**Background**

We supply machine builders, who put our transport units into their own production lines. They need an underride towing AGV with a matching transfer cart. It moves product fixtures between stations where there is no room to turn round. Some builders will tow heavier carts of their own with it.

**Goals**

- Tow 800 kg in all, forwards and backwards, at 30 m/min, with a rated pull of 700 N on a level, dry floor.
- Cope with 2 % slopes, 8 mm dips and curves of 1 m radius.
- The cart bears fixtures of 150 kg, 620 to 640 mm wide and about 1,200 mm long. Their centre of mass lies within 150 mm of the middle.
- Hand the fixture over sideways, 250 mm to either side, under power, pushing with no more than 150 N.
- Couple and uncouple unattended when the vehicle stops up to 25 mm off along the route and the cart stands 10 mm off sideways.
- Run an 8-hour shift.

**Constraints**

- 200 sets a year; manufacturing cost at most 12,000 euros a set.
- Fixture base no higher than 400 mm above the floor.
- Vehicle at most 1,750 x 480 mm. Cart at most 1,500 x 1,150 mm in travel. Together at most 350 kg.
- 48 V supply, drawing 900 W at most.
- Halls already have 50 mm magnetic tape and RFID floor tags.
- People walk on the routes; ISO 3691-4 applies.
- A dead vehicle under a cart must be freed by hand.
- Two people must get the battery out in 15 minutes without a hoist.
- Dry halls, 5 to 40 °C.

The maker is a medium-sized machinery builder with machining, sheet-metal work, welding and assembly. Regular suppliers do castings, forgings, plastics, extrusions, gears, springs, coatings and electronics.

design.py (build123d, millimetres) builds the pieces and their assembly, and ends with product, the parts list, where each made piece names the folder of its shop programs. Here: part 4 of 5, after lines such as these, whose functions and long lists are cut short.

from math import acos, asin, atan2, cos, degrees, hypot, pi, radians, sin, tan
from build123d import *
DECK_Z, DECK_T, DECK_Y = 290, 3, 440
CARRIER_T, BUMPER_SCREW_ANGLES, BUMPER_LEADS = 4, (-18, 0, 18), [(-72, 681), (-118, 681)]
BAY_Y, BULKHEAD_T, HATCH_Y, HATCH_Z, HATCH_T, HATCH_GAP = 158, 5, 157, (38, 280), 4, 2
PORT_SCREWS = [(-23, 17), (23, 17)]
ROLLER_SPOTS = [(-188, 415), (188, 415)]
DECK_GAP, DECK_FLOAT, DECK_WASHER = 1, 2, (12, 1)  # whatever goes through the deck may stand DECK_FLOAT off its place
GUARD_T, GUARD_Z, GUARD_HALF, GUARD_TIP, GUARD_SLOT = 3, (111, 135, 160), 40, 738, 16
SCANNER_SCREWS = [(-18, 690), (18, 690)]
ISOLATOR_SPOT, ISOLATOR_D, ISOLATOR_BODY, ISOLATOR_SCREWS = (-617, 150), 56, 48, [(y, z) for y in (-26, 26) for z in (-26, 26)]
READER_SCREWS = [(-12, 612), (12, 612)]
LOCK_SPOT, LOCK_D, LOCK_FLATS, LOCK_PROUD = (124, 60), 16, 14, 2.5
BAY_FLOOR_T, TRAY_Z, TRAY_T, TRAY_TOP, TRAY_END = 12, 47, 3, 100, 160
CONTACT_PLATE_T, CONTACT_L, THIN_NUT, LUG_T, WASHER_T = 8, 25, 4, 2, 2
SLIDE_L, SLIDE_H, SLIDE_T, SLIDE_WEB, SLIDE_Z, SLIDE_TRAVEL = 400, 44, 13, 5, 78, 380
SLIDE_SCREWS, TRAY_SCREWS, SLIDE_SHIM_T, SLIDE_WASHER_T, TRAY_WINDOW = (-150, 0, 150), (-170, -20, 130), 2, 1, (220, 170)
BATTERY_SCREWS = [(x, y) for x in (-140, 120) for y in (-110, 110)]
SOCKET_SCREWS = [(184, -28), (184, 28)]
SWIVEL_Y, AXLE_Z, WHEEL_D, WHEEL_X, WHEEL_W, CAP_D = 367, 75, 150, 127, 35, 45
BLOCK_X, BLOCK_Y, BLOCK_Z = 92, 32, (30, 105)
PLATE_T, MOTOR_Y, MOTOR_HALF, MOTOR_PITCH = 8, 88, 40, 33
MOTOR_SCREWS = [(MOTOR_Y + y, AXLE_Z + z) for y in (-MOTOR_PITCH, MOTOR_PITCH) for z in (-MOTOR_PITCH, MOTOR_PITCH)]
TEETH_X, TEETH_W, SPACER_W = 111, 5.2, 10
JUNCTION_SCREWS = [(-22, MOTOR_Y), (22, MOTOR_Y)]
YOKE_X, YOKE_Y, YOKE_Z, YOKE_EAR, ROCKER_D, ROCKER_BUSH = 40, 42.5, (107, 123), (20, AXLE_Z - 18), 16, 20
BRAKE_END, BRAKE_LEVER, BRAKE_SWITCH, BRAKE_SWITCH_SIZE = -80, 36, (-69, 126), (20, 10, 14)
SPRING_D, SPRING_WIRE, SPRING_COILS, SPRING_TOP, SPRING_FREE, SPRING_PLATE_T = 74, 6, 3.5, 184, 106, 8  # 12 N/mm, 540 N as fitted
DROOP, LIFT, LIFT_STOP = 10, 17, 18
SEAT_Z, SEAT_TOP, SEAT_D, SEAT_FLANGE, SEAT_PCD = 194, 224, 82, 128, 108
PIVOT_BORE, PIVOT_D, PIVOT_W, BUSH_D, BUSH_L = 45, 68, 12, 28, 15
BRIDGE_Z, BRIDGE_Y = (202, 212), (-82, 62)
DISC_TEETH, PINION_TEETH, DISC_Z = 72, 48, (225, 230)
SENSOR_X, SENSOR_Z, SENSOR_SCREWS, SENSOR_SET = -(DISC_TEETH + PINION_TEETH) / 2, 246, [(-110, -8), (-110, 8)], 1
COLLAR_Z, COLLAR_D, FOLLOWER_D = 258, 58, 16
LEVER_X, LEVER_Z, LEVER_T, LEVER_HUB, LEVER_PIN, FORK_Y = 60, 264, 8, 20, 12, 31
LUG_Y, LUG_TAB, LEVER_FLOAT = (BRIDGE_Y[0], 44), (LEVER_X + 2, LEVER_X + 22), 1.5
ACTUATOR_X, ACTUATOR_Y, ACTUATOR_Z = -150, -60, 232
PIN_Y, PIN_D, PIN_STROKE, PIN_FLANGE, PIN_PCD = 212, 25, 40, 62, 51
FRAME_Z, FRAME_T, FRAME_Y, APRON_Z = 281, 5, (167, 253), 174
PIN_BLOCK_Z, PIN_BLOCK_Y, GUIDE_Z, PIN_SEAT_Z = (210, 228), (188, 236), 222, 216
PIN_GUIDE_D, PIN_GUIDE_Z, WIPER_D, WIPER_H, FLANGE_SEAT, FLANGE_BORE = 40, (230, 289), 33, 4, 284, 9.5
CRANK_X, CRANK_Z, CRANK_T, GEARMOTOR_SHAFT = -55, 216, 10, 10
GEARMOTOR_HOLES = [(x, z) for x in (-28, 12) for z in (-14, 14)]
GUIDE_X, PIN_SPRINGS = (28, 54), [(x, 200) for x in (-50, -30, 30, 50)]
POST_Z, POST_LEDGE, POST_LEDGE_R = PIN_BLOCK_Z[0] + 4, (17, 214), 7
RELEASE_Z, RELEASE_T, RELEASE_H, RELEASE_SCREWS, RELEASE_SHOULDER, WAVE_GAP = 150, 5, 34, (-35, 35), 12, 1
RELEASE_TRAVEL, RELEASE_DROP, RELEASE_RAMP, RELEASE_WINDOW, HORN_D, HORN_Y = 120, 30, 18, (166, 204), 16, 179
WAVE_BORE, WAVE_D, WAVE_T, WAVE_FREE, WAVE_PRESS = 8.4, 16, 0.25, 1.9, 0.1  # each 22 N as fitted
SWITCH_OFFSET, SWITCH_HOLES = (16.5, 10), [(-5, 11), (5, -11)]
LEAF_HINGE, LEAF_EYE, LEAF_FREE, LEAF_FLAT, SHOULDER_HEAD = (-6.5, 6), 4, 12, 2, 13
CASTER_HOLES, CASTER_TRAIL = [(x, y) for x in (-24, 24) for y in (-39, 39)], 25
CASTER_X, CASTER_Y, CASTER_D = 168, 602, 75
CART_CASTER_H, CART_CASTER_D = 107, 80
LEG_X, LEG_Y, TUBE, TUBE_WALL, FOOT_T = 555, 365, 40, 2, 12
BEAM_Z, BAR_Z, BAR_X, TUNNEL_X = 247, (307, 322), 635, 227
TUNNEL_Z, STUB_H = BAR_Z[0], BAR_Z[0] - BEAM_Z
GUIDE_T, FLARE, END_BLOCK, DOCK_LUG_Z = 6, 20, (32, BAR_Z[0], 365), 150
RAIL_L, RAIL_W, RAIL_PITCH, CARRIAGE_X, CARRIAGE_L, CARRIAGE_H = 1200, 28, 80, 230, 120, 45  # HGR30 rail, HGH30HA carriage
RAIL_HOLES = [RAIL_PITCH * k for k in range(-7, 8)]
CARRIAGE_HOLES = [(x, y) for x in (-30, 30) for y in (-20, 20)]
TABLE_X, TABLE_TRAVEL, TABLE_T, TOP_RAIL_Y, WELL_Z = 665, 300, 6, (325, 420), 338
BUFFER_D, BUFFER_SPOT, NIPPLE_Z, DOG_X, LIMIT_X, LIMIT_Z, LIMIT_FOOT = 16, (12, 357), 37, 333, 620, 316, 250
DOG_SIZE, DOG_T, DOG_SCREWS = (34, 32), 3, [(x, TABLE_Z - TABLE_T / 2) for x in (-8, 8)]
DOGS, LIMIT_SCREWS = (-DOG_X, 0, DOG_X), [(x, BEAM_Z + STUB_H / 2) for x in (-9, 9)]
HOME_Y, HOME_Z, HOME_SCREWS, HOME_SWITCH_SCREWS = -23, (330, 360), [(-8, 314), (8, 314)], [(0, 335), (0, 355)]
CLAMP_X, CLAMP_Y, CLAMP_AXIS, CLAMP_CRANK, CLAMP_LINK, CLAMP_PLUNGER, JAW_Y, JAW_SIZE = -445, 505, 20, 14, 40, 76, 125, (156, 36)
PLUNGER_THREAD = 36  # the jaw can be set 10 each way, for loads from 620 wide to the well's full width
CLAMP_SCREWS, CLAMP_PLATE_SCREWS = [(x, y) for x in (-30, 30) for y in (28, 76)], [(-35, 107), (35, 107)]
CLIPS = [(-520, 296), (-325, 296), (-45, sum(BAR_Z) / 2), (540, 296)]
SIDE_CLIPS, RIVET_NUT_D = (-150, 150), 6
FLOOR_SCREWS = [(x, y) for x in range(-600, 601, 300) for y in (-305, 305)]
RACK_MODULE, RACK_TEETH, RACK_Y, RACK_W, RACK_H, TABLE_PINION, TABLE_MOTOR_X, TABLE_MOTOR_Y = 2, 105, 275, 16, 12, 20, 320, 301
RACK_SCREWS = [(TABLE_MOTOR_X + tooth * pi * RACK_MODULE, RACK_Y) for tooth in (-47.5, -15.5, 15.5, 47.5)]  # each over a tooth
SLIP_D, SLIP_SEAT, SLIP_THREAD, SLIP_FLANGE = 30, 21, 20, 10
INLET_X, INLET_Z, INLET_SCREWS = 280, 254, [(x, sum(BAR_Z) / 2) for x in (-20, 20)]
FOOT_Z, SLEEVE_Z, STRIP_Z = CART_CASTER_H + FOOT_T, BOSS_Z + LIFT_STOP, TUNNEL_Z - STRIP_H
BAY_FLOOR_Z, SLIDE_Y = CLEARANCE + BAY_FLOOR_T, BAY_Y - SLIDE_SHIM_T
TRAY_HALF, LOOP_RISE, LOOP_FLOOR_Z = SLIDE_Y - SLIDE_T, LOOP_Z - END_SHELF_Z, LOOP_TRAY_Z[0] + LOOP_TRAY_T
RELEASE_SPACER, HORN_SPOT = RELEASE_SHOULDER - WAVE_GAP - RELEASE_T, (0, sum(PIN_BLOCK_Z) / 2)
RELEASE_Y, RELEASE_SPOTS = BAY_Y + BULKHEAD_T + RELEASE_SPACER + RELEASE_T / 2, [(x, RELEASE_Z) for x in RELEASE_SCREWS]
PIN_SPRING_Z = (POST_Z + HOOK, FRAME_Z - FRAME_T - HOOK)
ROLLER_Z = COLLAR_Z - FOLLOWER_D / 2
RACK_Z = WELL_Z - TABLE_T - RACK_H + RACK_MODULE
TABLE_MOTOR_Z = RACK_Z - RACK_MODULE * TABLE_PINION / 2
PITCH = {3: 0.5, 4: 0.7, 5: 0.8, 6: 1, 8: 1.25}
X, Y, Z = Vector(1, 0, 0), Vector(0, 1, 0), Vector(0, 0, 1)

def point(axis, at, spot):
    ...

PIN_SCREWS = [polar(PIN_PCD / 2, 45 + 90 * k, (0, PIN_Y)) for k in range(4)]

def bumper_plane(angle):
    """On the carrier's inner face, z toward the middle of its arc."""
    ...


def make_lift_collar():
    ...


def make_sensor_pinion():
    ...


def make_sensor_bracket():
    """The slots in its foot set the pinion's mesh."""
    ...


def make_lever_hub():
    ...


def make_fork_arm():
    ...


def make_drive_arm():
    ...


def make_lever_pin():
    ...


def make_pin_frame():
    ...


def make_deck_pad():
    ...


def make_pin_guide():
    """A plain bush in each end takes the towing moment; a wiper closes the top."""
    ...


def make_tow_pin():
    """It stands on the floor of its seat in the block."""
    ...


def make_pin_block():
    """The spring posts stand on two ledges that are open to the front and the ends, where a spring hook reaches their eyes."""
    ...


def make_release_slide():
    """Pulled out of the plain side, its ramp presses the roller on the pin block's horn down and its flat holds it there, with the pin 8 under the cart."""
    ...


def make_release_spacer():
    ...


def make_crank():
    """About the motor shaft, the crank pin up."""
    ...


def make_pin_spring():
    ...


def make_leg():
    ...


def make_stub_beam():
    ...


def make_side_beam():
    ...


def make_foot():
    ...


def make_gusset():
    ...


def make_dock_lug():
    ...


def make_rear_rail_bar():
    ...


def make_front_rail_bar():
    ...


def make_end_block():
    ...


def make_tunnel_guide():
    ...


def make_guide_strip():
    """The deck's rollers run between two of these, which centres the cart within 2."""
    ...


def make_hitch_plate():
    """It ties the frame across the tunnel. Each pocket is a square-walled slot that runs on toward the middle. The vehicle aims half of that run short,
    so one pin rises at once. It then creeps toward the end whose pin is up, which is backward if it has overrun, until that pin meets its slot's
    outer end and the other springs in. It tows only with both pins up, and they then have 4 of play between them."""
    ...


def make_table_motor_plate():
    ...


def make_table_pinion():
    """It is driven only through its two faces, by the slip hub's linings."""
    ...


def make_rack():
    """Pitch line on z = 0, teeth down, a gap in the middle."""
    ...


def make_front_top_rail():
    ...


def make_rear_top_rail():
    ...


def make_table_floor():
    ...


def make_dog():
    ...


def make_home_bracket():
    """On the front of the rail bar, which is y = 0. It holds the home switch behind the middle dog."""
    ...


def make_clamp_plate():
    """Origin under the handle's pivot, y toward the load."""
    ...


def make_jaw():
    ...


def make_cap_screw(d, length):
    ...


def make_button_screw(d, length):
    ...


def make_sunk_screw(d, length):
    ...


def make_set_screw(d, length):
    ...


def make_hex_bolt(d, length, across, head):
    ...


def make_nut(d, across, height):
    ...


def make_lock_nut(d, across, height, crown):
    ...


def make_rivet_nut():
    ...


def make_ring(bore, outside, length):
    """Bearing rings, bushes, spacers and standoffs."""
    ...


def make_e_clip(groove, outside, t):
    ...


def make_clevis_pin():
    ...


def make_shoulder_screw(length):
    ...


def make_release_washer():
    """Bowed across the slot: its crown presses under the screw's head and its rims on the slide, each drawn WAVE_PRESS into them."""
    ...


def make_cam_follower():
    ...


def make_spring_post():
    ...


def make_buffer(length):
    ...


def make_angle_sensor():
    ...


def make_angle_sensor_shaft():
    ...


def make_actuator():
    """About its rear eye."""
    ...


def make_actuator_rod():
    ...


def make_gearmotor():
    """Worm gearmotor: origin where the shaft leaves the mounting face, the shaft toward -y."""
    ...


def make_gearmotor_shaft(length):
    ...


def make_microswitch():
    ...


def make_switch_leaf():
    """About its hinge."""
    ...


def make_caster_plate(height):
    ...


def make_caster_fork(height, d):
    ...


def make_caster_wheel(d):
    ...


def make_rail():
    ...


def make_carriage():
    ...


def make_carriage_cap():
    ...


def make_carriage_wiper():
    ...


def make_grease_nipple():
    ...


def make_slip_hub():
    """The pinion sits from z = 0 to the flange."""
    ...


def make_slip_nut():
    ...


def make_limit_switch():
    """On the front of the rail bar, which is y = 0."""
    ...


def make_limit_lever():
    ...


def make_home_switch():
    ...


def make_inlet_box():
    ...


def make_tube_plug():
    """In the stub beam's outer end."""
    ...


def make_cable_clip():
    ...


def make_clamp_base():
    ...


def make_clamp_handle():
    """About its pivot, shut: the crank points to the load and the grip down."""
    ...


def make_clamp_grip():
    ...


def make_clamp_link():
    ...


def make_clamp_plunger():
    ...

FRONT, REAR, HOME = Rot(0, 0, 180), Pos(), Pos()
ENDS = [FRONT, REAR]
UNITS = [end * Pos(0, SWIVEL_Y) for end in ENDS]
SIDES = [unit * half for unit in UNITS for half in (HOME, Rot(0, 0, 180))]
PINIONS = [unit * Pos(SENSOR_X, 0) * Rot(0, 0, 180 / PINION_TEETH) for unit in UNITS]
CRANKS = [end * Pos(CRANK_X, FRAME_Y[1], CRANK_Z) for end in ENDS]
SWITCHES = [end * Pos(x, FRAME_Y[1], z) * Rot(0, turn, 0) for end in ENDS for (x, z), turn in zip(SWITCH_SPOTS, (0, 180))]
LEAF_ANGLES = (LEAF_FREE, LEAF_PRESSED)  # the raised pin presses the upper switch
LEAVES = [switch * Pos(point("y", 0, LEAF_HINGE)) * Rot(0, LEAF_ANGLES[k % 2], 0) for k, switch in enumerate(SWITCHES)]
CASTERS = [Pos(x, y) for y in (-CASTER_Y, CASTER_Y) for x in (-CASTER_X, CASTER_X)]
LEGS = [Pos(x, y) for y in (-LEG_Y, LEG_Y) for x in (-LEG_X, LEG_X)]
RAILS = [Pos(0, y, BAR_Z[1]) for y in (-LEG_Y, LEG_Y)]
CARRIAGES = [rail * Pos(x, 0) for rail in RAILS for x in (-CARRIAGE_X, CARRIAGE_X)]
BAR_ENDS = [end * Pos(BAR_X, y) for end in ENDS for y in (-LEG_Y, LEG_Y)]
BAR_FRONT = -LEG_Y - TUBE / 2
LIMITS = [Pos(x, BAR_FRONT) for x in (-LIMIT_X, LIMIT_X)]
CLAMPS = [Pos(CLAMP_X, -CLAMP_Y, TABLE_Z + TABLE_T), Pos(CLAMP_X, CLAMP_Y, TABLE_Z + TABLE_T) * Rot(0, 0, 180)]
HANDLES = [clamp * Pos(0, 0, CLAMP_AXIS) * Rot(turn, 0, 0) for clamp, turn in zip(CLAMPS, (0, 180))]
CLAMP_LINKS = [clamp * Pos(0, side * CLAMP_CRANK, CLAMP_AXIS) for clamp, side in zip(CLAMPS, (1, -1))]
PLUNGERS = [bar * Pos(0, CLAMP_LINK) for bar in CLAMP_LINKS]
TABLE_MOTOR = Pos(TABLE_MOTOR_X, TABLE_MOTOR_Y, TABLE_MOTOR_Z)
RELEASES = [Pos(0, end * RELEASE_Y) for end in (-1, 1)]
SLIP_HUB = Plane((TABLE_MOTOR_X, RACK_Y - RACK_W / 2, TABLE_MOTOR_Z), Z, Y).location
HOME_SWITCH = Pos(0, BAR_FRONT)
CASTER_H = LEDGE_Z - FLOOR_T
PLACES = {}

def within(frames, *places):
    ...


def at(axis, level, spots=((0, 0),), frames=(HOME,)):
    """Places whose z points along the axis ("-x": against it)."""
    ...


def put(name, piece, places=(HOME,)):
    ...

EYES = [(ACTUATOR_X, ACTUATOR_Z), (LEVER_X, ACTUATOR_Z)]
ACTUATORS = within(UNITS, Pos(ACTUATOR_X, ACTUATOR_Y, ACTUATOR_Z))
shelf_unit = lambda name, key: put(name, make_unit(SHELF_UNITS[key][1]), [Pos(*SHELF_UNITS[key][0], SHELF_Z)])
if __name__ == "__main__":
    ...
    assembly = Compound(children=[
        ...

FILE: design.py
        *put("Lift collar", make_lift_collar(), at("z", COLLAR_Z, frames=UNITS)),  # Lift collar
        *put("Collar screw", make_sunk_screw(8, 20), at("z", COLLAR_Z + 8, frames=UNITS)),  # Collar screw
        *put("Sensor bracket", make_sensor_bracket(), UNITS),  # Sensor bracket
        *put("Bracket screw", make_cap_screw(4, 10), at("z", BRIDGE_Z[1] + 2, SENSOR_SCREWS, UNITS)),  # Bracket screw
        *put("Angle sensor", make_angle_sensor(), at("z", SENSOR_Z, frames=PINIONS)),  # Angle sensor
        *put("Angle sensor shaft", make_angle_sensor_shaft(), PINIONS),  # Angle sensor shaft
        *put("Sensor nut", make_nut(10, 16, 5), at("-z", SENSOR_Z - 2, frames=PINIONS)),  # Sensor nut
        *put("Sensor pinion", make_sensor_pinion(), PINIONS),  # Sensor pinion
        *put("Pinion screw", make_set_screw(3, 6), at("x", 8.5, [(0, DISC_Z[1] + 4.5)], PINIONS)),  # Pinion screw
        *put("Lever hub", make_lever_hub(), at("y", LUG_Y[0] + LEVER_T + 0.5, [(LEVER_X, LEVER_Z)], UNITS)),  # Lever hub
        *put("Fork arm", make_fork_arm(), within(UNITS, Pos(0, FORK_Y), Pos(0, -FORK_Y - LEVER_T))),  # Fork arm
        *put("Drive arm", make_drive_arm(), within(UNITS, Pos(0, ACTUATOR_Y))),  # Drive arm
        *put("Lift roller", make_cam_follower(), at("-y", FORK_Y, [(0, ROLLER_Z)], SIDES)),  # Lift roller
        *put("Lever pin", make_lever_pin(), at("y", LUG_Y[1] + LEVER_T, [(LEVER_X, LEVER_Z)], UNITS)),  # Lever pin
        *put("Lever clip", make_e_clip(9, 18.5, 1.1), at("-y", LUG_Y[0] - LEVER_FLOAT - 0.12, [(LEVER_X, LEVER_Z)], UNITS)),  # Lever clip
        *put("Lift actuator", make_actuator(), ACTUATORS),  # Lift actuator
        *put("Actuator rod", make_actuator_rod(), ACTUATORS),  # Actuator rod
        *put("Clevis pin", make_clevis_pin(), at("y", ACTUATOR_Y + 10, EYES, UNITS)),  # Clevis pin
        *put("Clevis clip", make_e_clip(6, 12, 0.7), at("-y", ACTUATOR_Y - 10.12, EYES, UNITS)),  # Clevis clip

        *put("Pin frame", make_pin_frame(), ENDS),  # Pin frame
        *put("Deck pad", make_deck_pad(), ENDS),  # Deck pad
        *put("Pin guide", make_pin_guide(), within(ENDS, Pos(0, PIN_Y))),  # Pin guide
        *put("Pin bush", make_ring(PIN_D + 0.02, BUSH_D + 0.05, BUSH_L), within(PLACES["Pin guide"], *[Pos(0, 0, z) for z in (PIN_GUIDE_Z[0] + 0.5, PIN_GUIDE_Z[1] - WIPER_H - BUSH_L - 0.5)])),  # Pin bush
        *put("Pin wiper", make_ring(PIN_D - 0.05, WIPER_D + 0.05, WIPER_H), within(PLACES["Pin guide"], Pos(0, 0, PIN_GUIDE_Z[1] - WIPER_H))),  # Pin wiper
        *put("Flange screw", make_cap_screw(5, 8), at("z", FLANGE_SEAT, PIN_SCREWS, ENDS)),  # Flange screw
        *put("Tow pin", make_tow_pin(), at("z", PIN_SEAT_Z, [(0, PIN_Y)], ENDS)),  # Tow pin
        *put("Pin block", make_pin_block(), ENDS),  # Pin block
        *put("Pin screw", make_sunk_screw(8, 20), at("-z", PIN_BLOCK_Z[0], [(0, PIN_Y)], ENDS)),  # Pin screw
        *put("Shoulder screw", make_shoulder_screw(20), at("y", PIN_BLOCK_Y[1], [(x, GUIDE_Z) for x in GUIDE_X], ENDS)),  # Shoulder screw
        *put("Lower spring post", make_spring_post(), at("z", POST_Z, PIN_SPRINGS, ENDS)),  # Lower spring post
        *put("Upper spring post", make_spring_post(), at("-z", FRAME_Z - FRAME_T, PIN_SPRINGS, ENDS)),  # Upper spring post
        *put("Pin spring", make_pin_spring(), at("z", PIN_SPRING_Z[0], PIN_SPRINGS, ENDS)),  # Pin spring
        *put("Pin motor", make_gearmotor(), CRANKS),  # Pin motor
        *put("Pin motor shaft", make_gearmotor_shaft(16), CRANKS),  # Pin motor shaft
        *put("Pin motor screw", make_sunk_screw(4, 12), at("-y", -FRAME_T, GEARMOTOR_HOLES, CRANKS)),  # Pin motor screw
        *put("Crank", make_crank(), within(CRANKS, Pos(0, -16))),  # Crank
        *put("Crank screw", make_set_screw(5, 8), at("-z", -12, [(0, CRANK_T / 2 - 16)], CRANKS)),  # Crank screw
        *put("Crank roller", make_cam_follower(), at("-y", -16, [(0, PIN_STROKE / 2)], CRANKS)),  # Crank roller
        *put("Pin switch", make_microswitch(), SWITCHES),  # Pin switch
        *put("Switch leaf", make_switch_leaf(), LEAVES),  # Switch leaf
        *put("Switch screw", make_cap_screw(3, 14), at("y", 10, SWITCH_HOLES, SWITCHES)),  # Switch screw
        *put("Release roller", make_cam_follower(), at("-y", HORN_Y, [HORN_SPOT], ENDS)),  # Release roller
        *put("Release slide", make_release_slide(), RELEASES),  # Release slide
        *put("Release screw", make_shoulder_screw(RELEASE_SHOULDER), at("y", BAY_Y + BULKHEAD_T, RELEASE_SPOTS, ENDS)),  # Release screw
        *put("Release spacer", make_release_spacer(), PLACES["Release screw"]),  # Release spacer
        *put("Release washer", make_release_washer(), at("y", RELEASE_Y + RELEASE_T / 2, RELEASE_SPOTS, ENDS)),  # Release washer

        *put("Front rail bar", make_front_rail_bar(), [Pos(0, -LEG_Y)]),  # Front rail bar
        *put("Rear rail bar", make_rear_rail_bar(), [Pos(0, LEG_Y)]),  # Rear rail bar
        *put("End block", make_end_block(), BAR_ENDS),  # End block
        *put("Stub beam", make_stub_beam(), [Pos(x * TUNNEL_X, y * LEG_Y, BEAM_Z + STUB_H / 2) * Rot(0, 90 - 90 * x, 0) for x, y in ((-1, 1), (-1, -1), (1, -1), (1, 1))]),  # Stub beam
        *put("Tube plug", make_tube_plug(), PLACES["Stub beam"]),  # Tube plug
        *put("Side beam", make_side_beam(), [Pos(x, TUBE / 2 - LEG_Y, BEAM_Z + TUBE / 2) for x in (-LEG_X, LEG_X)]),  # Side beam
        *put("Leg", make_leg(), [leg * Pos(0, 0, FOOT_Z) * Rot(0, 0, 180 * (k // 2)) for k, leg in enumerate(LEGS)]),  # Leg
        *put("Foot", make_foot(), within(LEGS, Pos(0, 0, CART_CASTER_H))),  # Foot
        *put("Gusset", make_gusset(), [leg * Rot(0, 0, 180 * (k // 2)) * Pos(0, TUBE / 2, BEAM_Z) for k, leg in enumerate(LEGS)]),  # Gusset
        *put("Tunnel guide", make_tunnel_guide(), ENDS),  # Tunnel guide
        *put("Guide strip", make_guide_strip(), ENDS),  # Guide strip
        *put("Hitch plate", make_hitch_plate()),  # Hitch plate
        *put("Table motor plate", make_table_motor_plate()),  # Table motor plate
        *put("Dock lug", make_dock_lug(), [LEGS[1] * Pos(TUBE / 2, 0, DOCK_LUG_Z)]),  # Dock lug
        *put("Dock bolt", make_hex_bolt(8, 30, 13, 5.3), [LEGS[1] * Pos(TUBE / 2 + 16, 0, DOCK_LUG_Z + 30)]),  # Dock bolt
        *put("Dock nut", make_nut(8, 13, 6.8), [LEGS[1] * Pos(TUBE / 2 + 16, 0, DOCK_LUG_Z + 10)]),  # Dock nut
        *put("Cart caster plate", make_caster_plate(CART_CASTER_H), LEGS),  # Cart caster plate
        *put("Cart caster fork", make_caster_fork(CART_CASTER_H, CART_CASTER_D), LEGS),  # Cart caster fork
        *put("Cart caster wheel", make_caster_wheel(CART_CASTER_D), at("x", 0, [(-CASTER_TRAIL, CART_CASTER_D / 2)], LEGS)),  # Cart caster wheel
        *put("Foot screw", make_cap_screw(6, 25), at("z", FOOT_Z, CASTER_HOLES, LEGS)),  # Foot screw
        *put("Foot nut", make_lock_nut(6, 10, 5.2, 7), at("-z", CART_CASTER_H - 3, CASTER_HOLES, LEGS)),  # Foot nut
        *put("Rail", make_rail(), RAILS),  # Rail
        *put("Rail screw", make_cap_screw(8, 25), at("z", 14, [(x, 0) for x in RAIL_HOLES], RAILS)),  # Rail screw
        *put("Carriage", make_carriage(), CARRIAGES),  # Carriage
        *put("Carriage cap", make_carriage_cap(), within(CARRIAGES, *ENDS)),  # Carriage cap
        *put("Carriage wiper", make_carriage_wiper(), within(CARRIAGES, *ENDS)),  # Carriage wiper
        *put("Grease nipple", make_grease_nipple(), [p for k, c in enumerate(CARRIAGES) for p in at("x", CARRIAGE_L / 2, [(0, NIPPLE_Z)], [c * ENDS[k % 2]])]),  # Grease nipple
        *put("Carriage screw", make_cap_screw(8, 14), at("z", CARRIAGE_H + TABLE_T, CARRIAGE_HOLES, CARRIAGES)),  # Carriage screw
        *put("Table buffer", make_buffer(BAR_X - TABLE_TRAVEL - CARRIAGE_X - CARRIAGE_L / 2), at("-x", 0, [BUFFER_SPOT], BAR_ENDS)),  # Table buffer
        *put("Front top rail", make_front_top_rail()),  # Front top rail
        *put("Rear top rail", make_rear_top_rail()),  # Rear top rail
        *put("Table floor", make_table_floor()),  # Table floor
        *put("Floor screw", make_sunk_screw(4, 12), at("z", WELL_Z, FLOOR_SCREWS)),  # Floor screw
        *put("Rack", make_rack(), [Pos(TABLE_MOTOR_X, RACK_Y, RACK_Z)]),  # Rack
        *put("Rack screw", make_sunk_screw(4, 10), at("z", WELL_Z, RACK_SCREWS)),  # Rack screw
        *put("Table motor", make_gearmotor(), [TABLE_MOTOR * Rot(0, 180, 0)]),  # Table motor
        *put("Table motor shaft", make_gearmotor_shaft(32), [TABLE_MOTOR]),  # Table motor shaft
        *put("Table motor screw", make_hex_bolt(4, 12, 7, 2.8), at("-y", -4, GEARMOTOR_HOLES, PLACES["Table motor"])),  # Table motor screw
        *put("Table pinion", make_table_pinion(), [SLIP_HUB]),  # Table pinion
        *put("Slip hub", make_slip_hub(), [SLIP_HUB]),  # Slip hub
        *put("Slip nut", make_slip_nut(), [SLIP_HUB]),  # Slip nut
        *put("Table pinion screw", make_set_screw(5, 8), at("-z", TABLE_MOTOR_Z - 12, [(TABLE_MOTOR_X, RACK_Y + (RACK_W + SLIP_FLANGE) / 2)])),  # Table pinion screw
        *put("Dog", make_dog(), [Pos(x, 0) for x in DOGS]),  # Dog
        *put("Dog screw", make_button_screw(3, 10), at("-y", -TOP_RAIL_Y[1] - DOG_T, DOG_SCREWS, PLACES["Dog"])),  # Dog screw
        *put("Limit switch", make_limit_switch(), LIMITS),  # Limit switch
        *put("Limit lever", make_limit_lever(), LIMITS),  # Limit lever
        *put("Rivet nut", make_rivet_nut(), at("-y", 0, LIMIT_SCREWS, LIMITS)),  # Rivet nut
        *put("Limit screw", make_cap_screw(4, 35), at("-y", -25, LIMIT_SCREWS, LIMITS)),  # Limit screw
        *put("Home bracket", make_home_bracket(), [HOME_SWITCH]),  # Home bracket
        *put("Home bracket screw", make_cap_screw(4, 10), at("-y", -2, HOME_SCREWS, [HOME_SWITCH])),  # Home bracket screw
        *put("Home switch", make_home_switch(), [HOME_SWITCH]),  # Home switch
        *put("Home switch screw", make_cap_screw(3, 10), at("-y", HOME_Y - 7, HOME_SWITCH_SCREWS, [HOME_SWITCH])),  # Home switch screw

        *put("Inlet box", make_inlet_box(), [Pos(INLET_X, BAR_FRONT)]),  # Inlet box
        *put("Inlet screw", make_cap_screw(4, 10), at("-y", -3, INLET_SCREWS, PLACES["Inlet box"])),  # Inlet screw
        *put("Cable clip", make_cable_clip(), [Pos(x, BAR_FRONT, z) for x, z in CLIPS] + [Pos(LEG_X - TUBE / 2, y, BEAM_Z + TUBE / 2) * Rot(0, 0, -90) for y in SIDE_CLIPS]),  # Cable clip
        *put("Clamp plate", make_clamp_plate(), CLAMPS),  # Clamp plate
        *put("Clamp plate screw", make_sunk_screw(5, 12), at("z", 0, CLAMP_PLATE_SCREWS, CLAMPS)),  # Clamp plate screw
        *put("Clamp base", make_clamp_base(), CLAMPS),  # Clamp base
        *put("Clamp screw", make_cap_screw(6, 10), at("z", 3, CLAMP_SCREWS, CLAMPS)),  # Clamp screw
        *put("Clamp handle", make_clamp_handle(), HANDLES),  # Clamp handle
        *put("Clamp grip", make_clamp_grip(), within(HANDLES, Pos(0, -2))),  # Clamp grip
        *put("Clamp link", make_clamp_link(), CLAMP_LINKS),  # Clamp link
        *put("Clamp plunger", make_clamp_plunger(), PLUNGERS),  # Clamp plunger
        *put("Jaw", make_jaw(), within(PLUNGERS, Pos(0, JAW_Y))),  # Jaw
        *put("Jaw screw", make_sunk_screw(8, 80), at("y", JAW_Y + TABLE_T, frames=PLUNGERS)),  # Jaw screw
        *put("Jaw nut", make_nut(8, 13, 6.8), at("-y", JAW_Y, frames=PLUNGERS)),  # Jaw nut
        *put("Jam nut", make_nut(8, 13, THIN_NUT), at("y", CLAMP_PLUNGER, frames=PLUNGERS)),  # Jam nut
    ])

    # What each piece is
    GREY, GREEN, CART_GREY, ZINC, BLACK = "#c3c9c2 paint", "#0fb226 paint", "#b4bdb8 paint", "zinc steel", "black plastic"
    S235, C45, FREE, ALU, SHEET_ALU, POM = "mild steel S235", "steel C45", "free-cutting steel 11SMnPb30", "aluminium 6061-T6", "aluminium 5052-H32", "acetal (POM)"
    MADE = [
        (S235, GREY, ["Plain side", "Hatch side", "Battery floor", "Bulkhead", "Drawer stop", "Frame rest", "Shelf", "Bridge", "Lever lug", "Actuator lug", "End floor", "Bumper carrier",
                      "End wall", "Nose wall", "Brow", "Deck", "Deck bearer", "Roller pad", "Guard back", "Guard floor", "Guard rail", "Hatch", "Battery tray", "Long sill", "Short sill"]),
        ("steel DC01", GREEN, ["Front cover", "Rear cover"]),
        (S235, ZINC, ["Motor plate", "Spring plate", "Sensor bracket", "Lever hub", "Fork arm", "Drive arm", "Pin frame", "Deck pad", "Crank", "Dog", "Home bracket", "Release slide", "Slide shim"]),
        ("stainless steel 304", "steel", ["Shim"]),
        ("steel DC01", "black paint", ["Chain guard"]),
        (S235, CART_GREY, ["Front rail bar", "Rear rail bar", "End block", "Stub beam", "Side beam", "Leg", "Foot", "Gusset", "Tunnel guide", "Guide strip", "Hitch plate", "Table motor plate", "Dock lug"]),
        (FREE, ZINC, ["Roller stud", "Shaft spacer", "Rocker pin", "Lever pin", "Lift collar", "Pin guide"]),
        (FREE, "chrome", ["Hub cap"]),
        ("alloy steel 42CrMo4", "blackened steel", ["Wheel shaft", "Column", "Toothed disc"]),
        (C45, "blackened steel", ["Wheel hub", "Pivot sleeve", "Pivot seat", "Rack", "Table pinion"]),
        (C45, "steel", ["Tow pin"]),
        (ALU, "aluminium", ["Bearing block", "Yoke", "Pin block", "Clamp plate", "Jaw"]),
        ("aluminium 6063-T6", "aluminium", ["Front top rail", "Rear top rail"]),
        (SHEET_ALU, "aluminium", ["Base plate", "Table floor"]),
        (POM, "white plastic", ["Guide roller", "Sensor pinion", "Release spacer"]),
        ("phenolic laminate", "#8a8f8c plastic", ["Contact plate"]),
        ("PP", BLACK, ["Loop tray"]),
        ("copper", "nickel", ["Charging contact"]),
        ("TPU", "#1b1b1d plastic", ["Tyre"]),
        ("spring steel", "blackened steel", ["Drive spring", "Pin spring"]),
        ("FR4", "green plastic", ["Control board", "IO board"]),
    ]
    STANDARD = {
        "ISO7380 M3x6": ["Board screw"], "ISO7380 M3x10": ["Dog screw"], "ISO7380 M4x6": ["Handle screw", "Loop clamp screw"], "ISO7380 M4x8": ["Cover screw"],
        "ISO7380 M4x10": ["Upper coil screw", "Lower coil screw"], "ISO7380 M4x16": ["Side sensor screw", "Isolator screw"],
        "ISO7380 M4x30": ["Chain guard screw"], "ISO7380 M5x16": ["Side screw", "Side corner screw"], "ISO7380 M6x12": ["Battery screw"],
        "ISO10642 M3x8": ["Scanner screw"], "ISO10642 M4x8": ["Tray screw"], "ISO10642 M4x10": ["Rack screw"],
        "ISO10642 M4x12": ["Pin motor screw", "Floor screw"], "ISO10642 M5x12": ["Clamp plate screw"], "ISO10642 M5x20": ["Roller screw", "Socket screw"],
        "ISO10642 M6x16": ["Base screw"], "ISO10642 M8x20": ["Collar screw", "Column screw", "Pin screw"], "ISO10642 M8x25": ["Cap screw"], "ISO10642 M8x80": ["Jaw screw"],
        "ISO4762 M3x10": ["Home switch screw"], "ISO4762 M3x14": ["Switch screw"], "ISO4762 M4x8": ["Guard screw", "Shelf screw", "Driver screw", "Junction screw"],
        "ISO4762 M4x10": ["Bracket screw", "Inlet screw", "Loop tray screw", "Home bracket screw"], "ISO4762 M4x14": ["Reader screw"], "ISO4762 M4x25": ["Tape sensor screw"], "ISO4762 M4x35": ["Limit screw"],
        "ISO4762 M5x8": ["Flange screw"], "ISO4762 M5x12": ["Bumper screw", "Slide screw"],
        "ISO4762 M6x10": ["Caster screw", "Clamp screw"], "ISO4762 M6x20": ["Plate screw", "Motor screw"], "ISO4762 M6x25": ["Foot screw"],
        "ISO4762 M8x10": ["Stop screw"], "ISO4762 M8x14": ["Carriage screw"], "ISO4762 M8x18": ["Seat screw"], "ISO4762 M8x25": ["Rail screw"],
        "ISO4017 M4x12": ["Table motor screw"], "ISO4017 M8x30": ["Dock bolt"],
        "ISO4026 M3x6": ["Pinion screw"], "ISO4026 M5x5": ["Sprocket screw"], "ISO4026 M5x8": ["Crank screw", "Table pinion screw"],
        "ISO4032 M5": ["Stud nut"], "ISO4032 M8": ["Contact nut", "Dock nut", "Jaw nut"], "ISO4035 M8": ["Contact back nut", "Jam nut"], "ISO4035 M10x0.75": ["Sensor nut"], "ISO7040 M6": ["Foot nut"],
        "ISO4032 M4": ["Buffer nut"], "ISO10511 M4": ["Lower coil nut"], "ISO7089 M5": ["Slide washer"],
        "DIN6799 6": ["Clevis clip"], "DIN6799 9": ["Lever clip"], "DIN6799 12": ["Rocker clip"], "CLINCH M4": ["Clinch nut"], "STUD M5x20": ["Contact stud"], "STANDOFF M3x12": ["Standoff"],
        "BEARING 6005": ["Wheel bearing inner", "Wheel bearing outer"],
    }

    def tapped(d, axis, a, b, spots=((0, 0),), male=False, pitch=None):
        return [{"male": male, "d": d, "pitch": pitch or PITCH[d], "from": tuple(point(axis, a, s)), "to": tuple(point(axis, b, s))} for s in spots]

    def bought(what, finish, material, grams, threads=(), **more):
        return {"bought": what, "finish": finish, "material": material, "grams": grams, **({"threads": threads} if threads else {}), **more}

    def panel_device(what, finish, grams=45):
        return bought(what, finish, "PC", grams, tapped(22, "z", 0, -12, male=True, pitch=1))

    MOTOR = "brushless gear motor 48 V 200 W 3000 rpm, 80 mm frame, 30:1 gearhead, Hall sensors and 24 V spring-applied brake with latching hand release and its proximity switch"
    WORM = "self-locking worm gear motor 24 V 25 W 20 rpm 5 N m"
    ACTUATOR = "electric linear actuator 24 V 36 W 2500 N, self-locking, with two adjustable end switches"
    CASTER, CART_CASTER = "swivel castor 75 mm, polyurethane, 150 kg", "swivel castor 80 mm, polyurethane, 250 kg"
    CARRIAGE, CLAMP = "linear guide HGR30 x 1200 with HGH30HA carriages", "push-pull toggle clamp, 28 mm stroke, 1300 N"
    LIMIT, MICRO, ANGLE = "roller lever limit switch 24 V 5 A", "microswitch with hinged lever 24 V 5 A", "absolute angle sensor 24 V, 6 mm shaft"
    DISPLAY, CAM_LOCK, PIVOT = "7 inch touch panel 24 V 6 W", "quarter-turn cam lock 16 mm with detent and ramped cam", "ball bearing 6909-2RS 45x68x12"
    SLIDE = "telescopic ball slide 400 mm, 380 mm of travel, 50 kg a pair, with end stop and release lever"
    BATTERY_SWITCH = "flush battery isolator switch 48 V 100 A, lockable, with detent"
    SLIP = "friction slip hub 30 mm, bore 10, 2 to 10 N m, with disc springs and a locking nut, set to 2.4 N m"
    bumper_threads = [{"male": False, "d": 5, "pitch": 0.8, "from": tuple((bumper_plane(a) * Pos(0, 0, -CARRIER_T)).position),
                       "to": tuple((bumper_plane(a) * Pos(0, 0, -CARRIER_T - 10)).position)} for a in BUMPER_SCREW_ANGLES]
    gearmotor = bought(WORM, ZINC, "zinc", 480, tapped(4, "y", 0, 10, GEARMOTOR_HOLES))
    follower = bought("cam follower 16 x 11 with a short M6 stud", "steel", "steel", 19, tapped(6, "z", 0, -8, male=True))
    bush = bought("wrapped PTFE-lined bronze bush 25x28x15", "bronze", "phosphor bronze", 15)
    post = bought("spring post M4 with eye", ZINC, "steel", 0.8, tapped(4, "z", 0, -4, male=True))
    loop_clamp = bought("screw-down clamp for two 8 mm cables", BLACK, "PA6", 2)
    deck_screw = lambda length, grams: bought(f"button head screw M4x{length} with captive 12 mm washer", ZINC, "steel", grams, tapped(4, "z", 0, DECK_WASHER[1] - length, male=True))
    pieces = {
        **{n: {"folder": n.lower().replace(" ", "_"), "material": material, "finish": finish} for material, finish, names in MADE for n in names},
        **{n: {"bought": size} for size, names in STANDARD.items() for n in names},
        "Flush pull": bought("snap-in flush pull 26 x 46", "#70777a plastic", "ABS", 6),
        "Deck screw": deck_screw(8, 2), "Deck corner screw": deck_screw(12, 2.4),
        "Bumper": bought("rubber safety edge 48 x 27, two channels, on a curved aluminium carrier", "#25262b rubber", "rubber EPDM", 550, bumper_threads),
        "Scanner": bought("safety scanner 24 V 6 W, 3 m, 180 degrees, two safety outputs, four fields chosen by two antivalent pairs of active-high inputs", "#14151c plastic", "PC", 500, tapped(3, "z", GUARD_Z[0] + GUARD_T, GUARD_Z[0] + GUARD_T + 7, SCANNER_SCREWS)),
        "Lamp": bought("snap-in LED lamp 24 V 1 W, clear lens", "#e4e8ee plastic", "PC", 20),
        "Stop button": panel_device("emergency stop button 22 mm, two NC contacts, 24 V", "#c8321e plastic", 60),
        "Speaker": panel_device("panel sounder 22 mm, 24 V 2 W", "#2c3430 plastic", 60),
        "Start button": panel_device("push button 22 mm, green, 24 V", "#5fe08a plastic"),
        "Reset button": panel_device("push button 22 mm, yellow, 24 V", "#ecd96a plastic"),
        "Power switch": panel_device("latching power switch 22 mm, blue, 48 V 3 A", "#4f7fe0 plastic"),
        "Key switch": panel_device("key switch 22 mm, automatic and rescue, two contacts, 24 V", "chrome", 70),
        "Pendant socket": panel_device("keyed 12-pole panel socket 22 mm with cap, 24 V, for a pendant with a two-channel, three-position enabling switch", "nickel", 50),
        "Signal lamp": panel_device("LED indicator 22 mm, 24 V 0.5 W", "#dff5e4 plastic", 20),
        "Cart outlet": panel_device("keyed panel socket 22 mm, 24 V 5 A", BLACK, 35),
        "Beacon": panel_device("LED beacon 22 mm, 24 V 1 W", "#d2f7dc plastic", 50),
        "Panel nut": bought("panel nut M22x1", BLACK, "PA6", 2, tapped(22, "z", 0, 5, pitch=1)),
        "Display": bought(DISPLAY, "#d5dad8 plastic", "ABS", 500), "Display glass": bought(DISPLAY, "#9fc4d8 plastic", "glass", 35),
        "Side sensor": bought("optical data link 24 V 1 W", BLACK, "PC", 70, tapped(4, "x", 0, 6, PORT_SCREWS)),
        "Trunk grommet": bought("rubber grommet for a 30 mm hole", "black rubber", "rubber EPDM", 2),
        "Loop clamp": loop_clamp, "Upper coil clamp": loop_clamp, "Lower coil clamp": loop_clamp,
        "Cable duct": bought("self-adhesive slotted cable duct 40 x 40", "#8d9396 plastic", "PVC", 26),
        "Lead grommet": bought("rubber grommet for a 10 mm hole", "black rubber", "rubber EPDM", 0.7),
        "Brow grommet": bought("rubber grommet for an 8 mm hole", "black rubber", "rubber EPDM", 0.4),
        "Tube plug": bought("ribbed tube plug 60 x 40", "#9aa3a3 plastic", "HDPE", 9),
        "Caster plate": bought(CASTER, ZINC, "steel", 190), "Caster fork": bought(CASTER, ZINC, "steel", 220), "Caster wheel": bought(CASTER, "#4a5250 rubber", "TPU", 200),
        "Battery": bought("lithium iron phosphate battery 48 V 50 Ah with protection board, thermistor, charge switch and drawer plug", "#23406e paint", "steel", 27000,
                          tapped(6, "z", TRAY_Z + TRAY_T, TRAY_Z + TRAY_T + 12, BATTERY_SCREWS)),
        "Slide outer": bought(SLIDE, ZINC, "steel", 450, tapped(5, "y", SLIDE_Y, SLIDE_Y - SLIDE_WEB, [(x, 0) for x in SLIDE_SCREWS])),
        "Slide inner": bought(SLIDE, ZINC, "steel", 250, tapped(4, "y", TRAY_HALF, SLIDE_Y - SLIDE_WEB - 3, [(x, 0) for x in TRAY_SCREWS])),
        "Cable lug": bought("tinned copper tube lug 16 mm2 for M8", "nickel", "copper", 9),
        "Contact washer": bought("conical spring washer DIN 6796 8", "blackened steel", "spring steel", 3),
        "Battery socket": bought("keyed, floating drawer socket 48 V 75 A that aligns itself within 3 mm", BLACK, "PBT-GF30", 220, tapped(5, "z", BAY_FLOOR_Z, BAY_FLOOR_Z + 12, SOCKET_SCREWS)),
        "Drawer buffer": bought("rubber buffer 12x8 with M4x15 stud, 45 Shore A", "black rubber", "rubber NR", 3, tapped(4, "z", 0, -15, male=True)),
        "Isolator": bought(BATTERY_SWITCH, BLACK, "PBT-GF30", 230, tapped(4, "x", 0, 6, ISOLATOR_SCREWS)), "Isolator knob": bought(BATTERY_SWITCH, "#c8321e plastic", "PA6", 20),
        "Hatch handle": bought("recessed chest handle 112 x 70", "#5c6470 paint", "stainless steel 304", 190),
        "Lock barrel": bought(CAM_LOCK, "chrome", "zinc", 9, tapped(LOCK_D, "z", 0, LOCK_PROUD, male=True, pitch=0.5)), "Lock cam": bought(CAM_LOCK, "chrome", "zinc", 12),
        "Lock ring": bought("slotted ring nut M16x0.5", "chrome", "brass", 3, tapped(LOCK_D, "z", 0, LOCK_PROUD, pitch=0.5)),
        "Fuse box": bought("fuse holder 58 V with fuses of 40 A and 10 A", BLACK, "PBT-GF30", 130),
        "Main contactor": bought("DC contactor 48 V 80 A, coil 24 V 6 W, with mirror contact and distribution terminals", "#55585c plastic", "PBT-GF30", 420),
        "Precharge module": bought("precharge relay with 22 ohm resistor, 48 V 3 A, coil 24 V", BLACK, "PBT-GF30", 70),
        "Converter": bought("DC converter 48 V to 24 V 240 W with remote on and off", "aluminium", "aluminium", 500),
        "Safety relay": bought("programmable two-channel safety relay 24 V 8 W with 24 inputs, test pulses, monitored reset, speed monitor for four wheels, timers, twelve 0.5 A and four 8 A outputs",
                               "#e8c520 plastic", "PC", 650),
        "Radio": bought("wireless network module 24 V 2 W", BLACK, "ABS", 60),
        "Antenna": bought("self-adhesive flat antenna 2.4 GHz with coaxial lead", BLACK, "ABS", 15),
        "Motor driver": bought("brushless motor driver 48 V 15 A with CAN, two-channel safe torque off, looped-through Hall and brake switch lines, and a brake output on its own 24 V supply", "#2a2c30 paint", "aluminium", 320),
        "Tag reader": bought("RFID floor tag reader 24 V 2 W", BLACK, "ABS", 260, tapped(4, "z", CASTER_H, CASTER_H - 10, READER_SCREWS)),
        "Rocker bush": bought("sintered bronze bush 16x20x20", "bronze", "sintered bronze", 16),
        "Rocker pad": bought("polyurethane spring pad 16x10, 90 Shore A", "#b8402a rubber", "rubber PU", 2.5),
        "Column bush": bush, "Pin bush": bush,
        "Drive motor": bought(MOTOR, "#2a2c30 paint", "aluminium", 3600, tapped(6, "x", BLOCK_X, BLOCK_X - 14, MOTOR_SCREWS) + tapped(4, "z", AXLE_Z + MOTOR_HALF, AXLE_Z + MOTOR_HALF - 7, JUNCTION_SCREWS)),
        "Drive motor shaft": bought(MOTOR, "steel", "steel", 70), "Brake lever": bought(MOTOR, "#c8321e paint", "steel", 35), "Brake switch": bought(MOTOR, "#e8a020 plastic", "PBT-GF30", 10),
        "Key": bought("parallel key DIN 6885 A 8x7x56", "steel", "steel", 23),
        "Wheel sprocket": bought("sprocket 06B, 20 hardened teeth, bore 25 with keyway", "blackened steel", "steel", 210),
        "Motor sprocket": bought("sprocket 06B, 15 hardened teeth, bore 15 with keyway", "blackened steel", "steel", 115, tapped(5, "x", 9.8, 15, [(0, TEETH_X - 6.5)])),
        "Chain": bought("roller chain 06B, 36 links", "blackened steel", "steel", 140),
        "Guard spacer": bought("spacer tube 4.2x8x22", ZINC, "steel", 6),
        "Tape sensor": bought("magnetic tape sensor 24 V 1 W, 16 elements", "#3d3f86 paint", "aluminium", 130),
        "Junction box": bought("junction box with keyed sockets 48 V 15 A", BLACK, "PA6", 60),
        "Pivot bearing inner": bought(PIVOT, "steel", "steel", 55), "Pivot bearing outer": bought(PIVOT, "steel", "steel", 77),
        "Swivel buffer": bought("rubber sleeve 12.6x20x8, 90 Shore A", "black rubber", "rubber NBR", 2),
        "Table buffer": bought("rubber buffer 16x45 with M6 stud", "black rubber", "rubber NR", 14, tapped(6, "z", 0, -7, male=True)),
        "Angle sensor": bought(ANGLE, "#284f9c plastic", "aluminium", 25, tapped(10, "z", 0, -7.5, male=True, pitch=0.75)), "Angle sensor shaft": bought(ANGLE, "steel", "steel", 5),
        "Lift roller": follower, "Crank roller": follower, "Release roller": follower, "Lower spring post": post, "Upper spring post": post,
        "Lift actuator": bought(ACTUATOR, "aluminium", "aluminium", 750), "Actuator rod": bought(ACTUATOR, "chrome", "steel", 140),
        "Clevis pin": bought("grooved clevis pin 8x20", ZINC, "steel", 11),
        "Pin wiper": bought("press-in rod wiper 25x33x4", "black rubber", "rubber NBR", 3),
        "Shoulder screw": bought("shoulder screw ISO 7379 8x20 M6", "blackened steel", "steel", 15, tapped(6, "z", 0, -9.5, male=True)),
        "Release screw": bought("shoulder screw ISO 7379 8x12 M6", "blackened steel", "steel", 12, tapped(6, "z", 0, -9.5, male=True)),
        "Release washer": bought(f"curved spring washer {WAVE_BORE} x {WAVE_D} x {WAVE_T}, free height {WAVE_FREE}", "blackened steel", "spring steel", 0.3, flexible=True),
        "Slip hub": bought(SLIP, "blackened steel", "steel", 100, tapped(SLIP_THREAD, "z", 0, -12, male=True, pitch=1) + tapped(5, "x", -SLIP_D / 2, -GEARMOTOR_SHAFT / 2, [(0, RACK_W + SLIP_FLANGE / 2)])),
        "Slip nut": bought(SLIP, "blackened steel", "steel", 28, tapped(SLIP_THREAD, "z", 0, -10, pitch=1)),
        "Pin motor": gearmotor, "Pin motor shaft": bought(WORM, "steel", "steel", 22), "Table motor": gearmotor, "Table motor shaft": bought(WORM, "steel", "steel", 30),
        "Pin switch": bought(MICRO, BLACK, "PBT-GF30", 7), "Switch leaf": bought(MICRO, "steel", "steel", 0.7),
        "Cart caster plate": bought(CART_CASTER, ZINC, "steel", 190), "Cart caster fork": bought(CART_CASTER, ZINC, "steel", 230),
        "Cart caster wheel": bought(CART_CASTER, "#26272b rubber", "TPU", 240),
        "Rail": bought(CARRIAGE, "#4d5650 paint", "steel", 5360),
        "Carriage": bought(CARRIAGE, "#2b2d31 paint", "steel", 1100, tapped(8, "z", CARRIAGE_H, CARRIAGE_H - 10, CARRIAGE_HOLES)),
        "Carriage cap": bought(CARRIAGE, "#147a30 plastic", POM, 25), "Carriage wiper": bought(CARRIAGE, "#8e2a20 plastic", POM, 6), "Grease nipple": bought(CARRIAGE, ZINC, "steel", 2),
        "Limit switch": bought(LIMIT, "#a9b8ab plastic", "zinc", 120), "Limit lever": bought(LIMIT, ZINC, "steel", 25),
        "Home switch": bought("flat inductive proximity switch 24 V 0.3 W, 6 mm range", "#e8a020 plastic", "PBT-GF30", 20),
        "Inlet box": bought("terminal box with four glands and two keyed sockets 24 V 5 A", "#9aa3a3 plastic", "ABS", 70),
        "Cable clip": bought("self-adhesive cable clip 9 mm", "white plastic", "PA6", 1),
        "Cable clamp": bought("self-adhesive standoff cable clamp for three leads", BLACK, "PA6", 8),
        "Rivet nut": bought("countersunk blind rivet nut M4", ZINC, "steel", 1.5, tapped(4, "z", -4, -12)),
        "Clamp base": bought(CLAMP, ZINC, "steel", 230), "Clamp handle": bought(CLAMP, ZINC, "steel", 40), "Clamp grip": bought(CLAMP, "#b8283a plastic", "PVC", 10),
        "Clamp link": bought(CLAMP, ZINC, "steel", 20), "Clamp plunger": bought(CLAMP, ZINC, "steel", 85, tapped(8, "y", CLAMP_PLUNGER, CLAMP_PLUNGER - PLUNGER_THREAD)),
    }
    for name in ("Carriage screw", "Clamp screw", "Foot screw", "Guard screw", "Side corner screw", "Cover screw", "Deck screw"):
        pieces[name]["finish"] = "blackened steel"
    pieces["Charging contact"]["threads"] = tapped(8, "z", -6, -CONTACT_L, male=True)

    def every(*names, k=0, of=1):
        """The copies of these pieces; or the k-th of so many equal shares of them."""
        return [f"{n}-{i + 1}" for n in names for i in range(k * len(PLACES[n]) // of, (k + 1) * len(PLACES[n]) // of)]

    def place_of(copy):
        name, _, number = copy.rpartition("-")
        return PLACES[name][int(number) - 1]

    def spot_in(frame, *xyz):
        return [round(v, 4) for v in (frame * Pos(*xyz)).position]

    def way_in(frame, way):
        return [round(v, 6) for v in (frame * Pos(way)).position - frame.position]

    # What moves
    bodies, joints, stops, loops, couples, followers, springs, bends, drives, wheels = {"body": []}, [], [], [], [], [], [], [], [], []

    def joint(name, kind, on, members, frame, where, axis, **more):
        bodies[name] = members
        joints.append({"name": name, "type": kind, "on": on, "moves": name, "at": spot_in(frame, *where), "axis": way_in(frame, axis), **more})

    def stop(name, value, a, b):
        stops.append({"joint": name, "at": value, "between": [a, b]})

    ROCK = round(degrees(acos((BLOCK_Z[1] - AXLE_Z) / hypot(YOKE_X, YOKE_Z[0] - AXLE_Z)) - atan2(YOKE_X, YOKE_Z[0] - AXLE_Z)), 2)
    fork_angle = lambda rise: asin((ROLLER_Z + rise - LEVER_Z) / hypot(LEVER_X, ROLLER_Z - LEVER_Z))
    ROD_RANGE = [round(-(LEVER_Z - ACTUATOR_Z) * sin(fork_angle(rise) - fork_angle(0)), 2) for rise in (LIFT, -DROOP)]
    for e, end in enumerate(("front", "rear")):
        unit, mine = UNITS[e], lambda *names: every(*names, k=e, of=2)
        one = lambda name, i=0: mine(name)[i]
        joint(f"{end} swivel", "hinge", "body", mine("Pivot sleeve", "Column bush", "Spring plate", "Pivot bearing inner", "Toothed disc", "Drive spring"), unit, (0, 0, SEAT_Z), Z, range=[-90, 90])
        joint(f"{end} suspension", "slide", f"{end} swivel", mine("Column", "Yoke", "Column screw", "Lift collar", "Collar screw", "Rocker pin", "Rocker clip", "Rocker pad"), unit, (0, 0, SPRING_TOP), Z, range=[-DROOP, LIFT_STOP])
        joint(f"{end} rocker", "hinge", f"{end} suspension", mine("Bearing block", "Rocker bush", "Wheel bearing outer", "Motor plate", "Plate screw", "Drive motor", "Motor screw", "Chain", "Guard spacer", "Chain guard",
              "Chain guard screw", "Base plate", "Base screw", "Tape sensor", "Tape sensor screw", "Junction box", "Junction screw", "Cable clamp", "Loop tray", "Loop tray screw",
              "Brake switch", "Lower coil clamp", "Lower coil screw", "Lower coil nut"), unit, (0, 0, AXLE_Z), Y, range=[-ROCK, ROCK], after={f"{end} lift": ROD_RANGE[0]})
        joint(f"{end} angle sensor", "hinge", "body", mine("Angle sensor shaft", "Sensor pinion", "Pinion screw"), unit, (SENSOR_X, 0, SENSOR_Z), Z)
        joint(f"{end} lever", "hinge", "body", mine("Lever hub", "Fork arm", "Drive arm", "Lift roller"), unit, (LEVER_X, 0, LEVER_Z), Y)
        joint(f"{end} actuator", "hinge", "body", mine("Lift actuator"), unit, (ACTUATOR_X, ACTUATOR_Y, ACTUATOR_Z), Y)
        joint(f"{end} lift", "slide", f"{end} actuator", [one("Actuator rod"), one("Clevis pin", 1), one("Clevis clip", 1)], unit, (0, ACTUATOR_Y, ACTUATOR_Z), X, range=ROD_RANGE)
        joint(f"{end} crank", "hinge", "body", mine("Pin motor shaft", "Crank", "Crank screw", "Crank roller"), CRANKS[e], (0, 0, 0), Y)
        joint(f"{end} pin", "slide", "body", mine("Tow pin", "Pin block", "Pin screw", "Shoulder screw", "Lower spring post", "Release roller"), ENDS[e], (0, PIN_Y, FRAME_Z - 20), Z, range=[-PIN_STROKE, 0])
        joint(f"{end} pin release", "slide", "body", mine("Release slide"), RELEASES[e], (0, 0, RELEASE_Z), X, range=[0, RELEASE_TRAVEL], holds_by=[one("Release washer"), one("Release slide")])
        for value, i in ((0, e), (RELEASE_TRAVEL, 1 - e)):
            stop(f"{end} pin release", value, one("Release slide"), one("Release screw", i))
        bends += [[pad, one("Bearing block")] for pad in mine("Rocker pad")]
        for i, side in enumerate((1, -1)):
            stop(f"{end} swivel", 90 * side, one("Spring plate"), one("Swivel buffer", i))
            stop(f"{end} rocker", ROCK * side, one("Bearing block"), one("Yoke"))
            joint(f"{end} guide roller {i + 1}", "hinge", "body", [one("Guide roller", i)], ENDS[e], (*ROLLER_SPOTS[i], DECK_Z), Z)
            k = 2 * e + i
            name, its = f"{end} {'left' if (side > 0) == (e > 0) else 'right'}", lambda *names: every(*names, k=k, of=4)
            joint(f"{name} wheel", "hinge", f"{end} rocker", its("Wheel shaft", "Wheel bearing inner", "Shaft spacer", "Key", "Wheel sprocket", "Wheel hub", "Tyre", "Hub cap", "Cap screw"),
                  HOME, spot_in(SIDES[k], WHEEL_X, 0, AXLE_Z), X)
            joint(f"{name} motor", "hinge", f"{end} rocker", its("Drive motor shaft", "Motor sprocket", "Sprocket screw"), HOME, spot_in(SIDES[k], BLOCK_X, MOTOR_Y, AXLE_Z), X)
            couples.append({"follows": f"{name} motor", "drive": f"{name} wheel", "between": its("Motor sprocket", "Wheel sprocket"), "belt": its("Chain")[0]})
            drives.append({"joint": f"{name} wheel", "by": its("Drive motor", "Drive motor shaft"), "rated": 20, "peak": 40, "speed": 450, "brake": True})
            wheels.append([f"{name} wheel", *its("Tyre")])
            joint(f"{name} brake release", "hinge", f"{end} rocker", its("Brake lever"), SIDES[k], (BRAKE_END, MOTOR_Y, AXLE_Z), X, range=[0, 60], holds_by=its("Brake lever", "Drive motor"))
        for copy, spot in zip(mine("Pin spring"), PIN_SPRINGS):
            springs.append({"copy": copy, "from": ["body", spot_in(ENDS[e], *spot, PIN_SPRING_Z[1])], "to": [f"{end} pin", spot_in(ENDS[e], *spot, PIN_SPRING_Z[0])]})
        # The actuator's end switch ends the lift 1 short of this stop.
        stop(f"{end} suspension", LIFT_STOP, one("Yoke"), one("Pivot sleeve"))
        loops.append({"between": [f"{end} lift", f"{end} lever"], "at": spot_in(unit, LEVER_X, ACTUATOR_Y, ACTUATOR_Z), "axis": way_in(unit, Y)})
        couples.append({"follows": f"{end} angle sensor", "drive": f"{end} swivel", "ratio": -DISC_TEETH / PINION_TEETH, "between": mine("Sensor pinion", "Toothed disc")})
        followers += [{"joint": f"{end} suspension", "between": [one("Lift collar"), one("Lift roller")], "toward": -1},
                      {"joint": f"{end} pin", "between": mine("Pin block", "Crank roller", "Release slide"), "toward": 1}]  # the slide bears on the block through its roller
        for i, leaf in enumerate((f"{end} pin down switch", f"{end} pin up switch")):
            joint(leaf, "hinge", "body", [one("Switch leaf", i)], LEAVES[2 * e + i], (0, 6, 0), Y, range=[round(a - LEAF_ANGLES[i], 2) for a in (LEAF_FLAT, LEAF_FREE)])
            followers.append({"joint": leaf, "between": [one("Switch leaf", i), one("Shoulder screw", 1 - i)], "toward": 1})
        springs.append({"copy": one("Drive spring"), "from": [f"{end} swivel", spot_in(unit, 0, 0, SPRING_TOP)], "to": [f"{end} suspension", spot_in(unit, 0, 0, YOKE_Z[1])]})
        # Lift, crank and table have no brake but their self-locking screw or worm
        drives += [{"joint": f"{end} lift", "by": mine("Lift actuator", "Actuator rod"), "rated": 2500, "peak": 3000, "speed": 3.5, "brake": True},
                   {"joint": f"{end} crank", "by": mine("Pin motor", "Pin motor shaft"), "rated": 5, "peak": 10, "speed": 120, "brake": True}]

    PINS_DOWN, CART_AWAY = {"front crank": 180, "rear crank": 180}, 1300
    joint("cart", "slide", "body", every("Front rail bar", "Rear rail bar", "End block", "Stub beam", "Side beam", "Leg", "Foot", "Gusset", "Tunnel guide", "Guide strip", "Hitch plate", "Table motor plate", "Dock lug", "Dock bolt",
          "Tube plug", "Dock nut", "Cart caster plate", "Foot screw", "Foot nut", "Rail", "Rail screw", "Table buffer", "Table motor", "Table motor screw", "Limit switch", "Rivet nut", "Limit screw", "Inlet box", "Inlet screw", "Cable clip",
          "Home bracket", "Home bracket screw", "Home switch", "Home switch screw"),
          HOME, (0, 0, TUNNEL_Z), Y, range=[0, CART_AWAY], after=PINS_DOWN, comes_out=True, lifts_off=True)
    joint("table", "slide", "cart", every("Front top rail", "Rear top rail", "Table floor", "Floor screw", "Rack", "Rack screw", "Carriage", "Carriage cap", "Carriage wiper", "Grease nipple", "Carriage screw", "Dog", "Dog screw",
          "Clamp plate", "Clamp plate screw", "Clamp base", "Clamp screw"), HOME, (0, -LEG_Y, BAR_Z[1] + 20), X, range=[-TABLE_TRAVEL, TABLE_TRAVEL])
    joint("table pinion", "hinge", "cart", every("Table motor shaft", "Slip hub", "Slip nut", "Table pinion", "Table pinion screw"), TABLE_MOTOR, (0, 0, 0), Y,
          range=[round(side * degrees(TABLE_TRAVEL / (RACK_Z - TABLE_MOTOR_Z)), 1) for side in (-1, 1)])
    couples.append({"follows": "table", "drive": "table pinion", "ratio": radians(RACK_Z - TABLE_MOTOR_Z), "between": ["Rack-1", "Table pinion-1"]})
    # The slip hub lets go at 120 N on the rack, 140 N from rest: under the 150 N that an unguarded table may push with, and a hand can push it back. Loaded, it needs 65 N on a 2 % slope.
    drives.append({"joint": "table pinion", "by": every("Table motor", "Table motor shaft"), "rated": 2.4, "peak": 2.8, "speed": 120, "brake": True})
    # The limit switches stop the table before it meets these buffers.
    stop("table", -TABLE_TRAVEL, "Carriage wiper-1", "Table buffer-2")
    stop("table", TABLE_TRAVEL, "Carriage wiper-4", "Table buffer-3")
    for k in range(4):
        for name, kind, on, frame, d in ((f"caster {k + 1}", "Caster", "body", CASTERS[k], CASTER_D), (f"cart caster {k + 1}", "Cart caster", "cart", LEGS[k], CART_CASTER_D)):
            joint(name, "hinge", on, [f"{kind} fork-{k + 1}"], frame, (0, 0, d + 15), Z)
            joint(f"{name} wheel", "hinge", name, [f"{kind} wheel-{k + 1}"], frame, (0, -CASTER_TRAIL, d / 2), X)
            wheels.append([f"{name} wheel", f"{kind} wheel-{k + 1}"])
    for e, end in enumerate(("front", "rear")):
        mine = lambda *names: every(*names, k=e, of=2)
        joint(f"{end} clamp", "hinge", "table", mine("Clamp handle", "Clamp grip"), CLAMPS[e], (0, 0, CLAMP_AXIS), X, range=[180 * e - 180, 180 * e], holds_by=mine("Clamp handle", "Clamp base"))
        joint(f"{end} clamp link", "hinge", f"{end} clamp", mine("Clamp link"), CLAMP_LINKS[e], (0, 0, 0), X)
        joint(f"{end} jaw", "slide", "table", mine("Clamp plunger", "Jaw", "Jaw screw", "Jaw nut", "Jam nut"), PLUNGERS[e], (0, 0, 0), Y, range=[2 * CLAMP_CRANK * (e - 1), 2 * CLAMP_CRANK * e])
        loops.append({"between": [f"{end} clamp link", f"{end} jaw"], "at": spot_in(PLUNGERS[e], 0, 0, 0), "axis": way_in(PLUNGERS[e], X)})
        name = f"{('left', 'right')[e]} limit"
        joint(name, "hinge", "cart", mine("Limit lever"), LIMITS[e], (0, -30, LIMIT_Z), Y * (2 * e - 1), range=[0, 60])
        followers.append({"joint": name, "between": [*mine("Limit lever"), every("Dog")[-e]], "toward": -1})
    joint("drawer", "slide", "body", every("Hatch", "Battery tray", "Slide inner", "Tray screw", "Battery", "Battery screw", "Hatch handle", "Handle screw", "Contact plate", "Contact stud", "Stud nut",
          "Charging contact", "Contact back nut", "Cable lug", "Contact washer", "Contact nut", "Lock barrel", "Lock ring"),
          HOME, (0, 0, SLIDE_Z), -X, range=[0, SLIDE_TRAVEL], after={**PINS_DOWN, "cart": CART_AWAY, "hatch lock": 90})
    # For a battery change one drive unit is lifted, which loads the casters, and the other's brakes hold the vehicle. With both down, the open drawer leans the body on the rocker pads.
    stop("drawer", 0, "Hatch-1", "Drawer buffer-1")
    stop("drawer", SLIDE_TRAVEL, "Slide inner-1", "Slide outer-1")
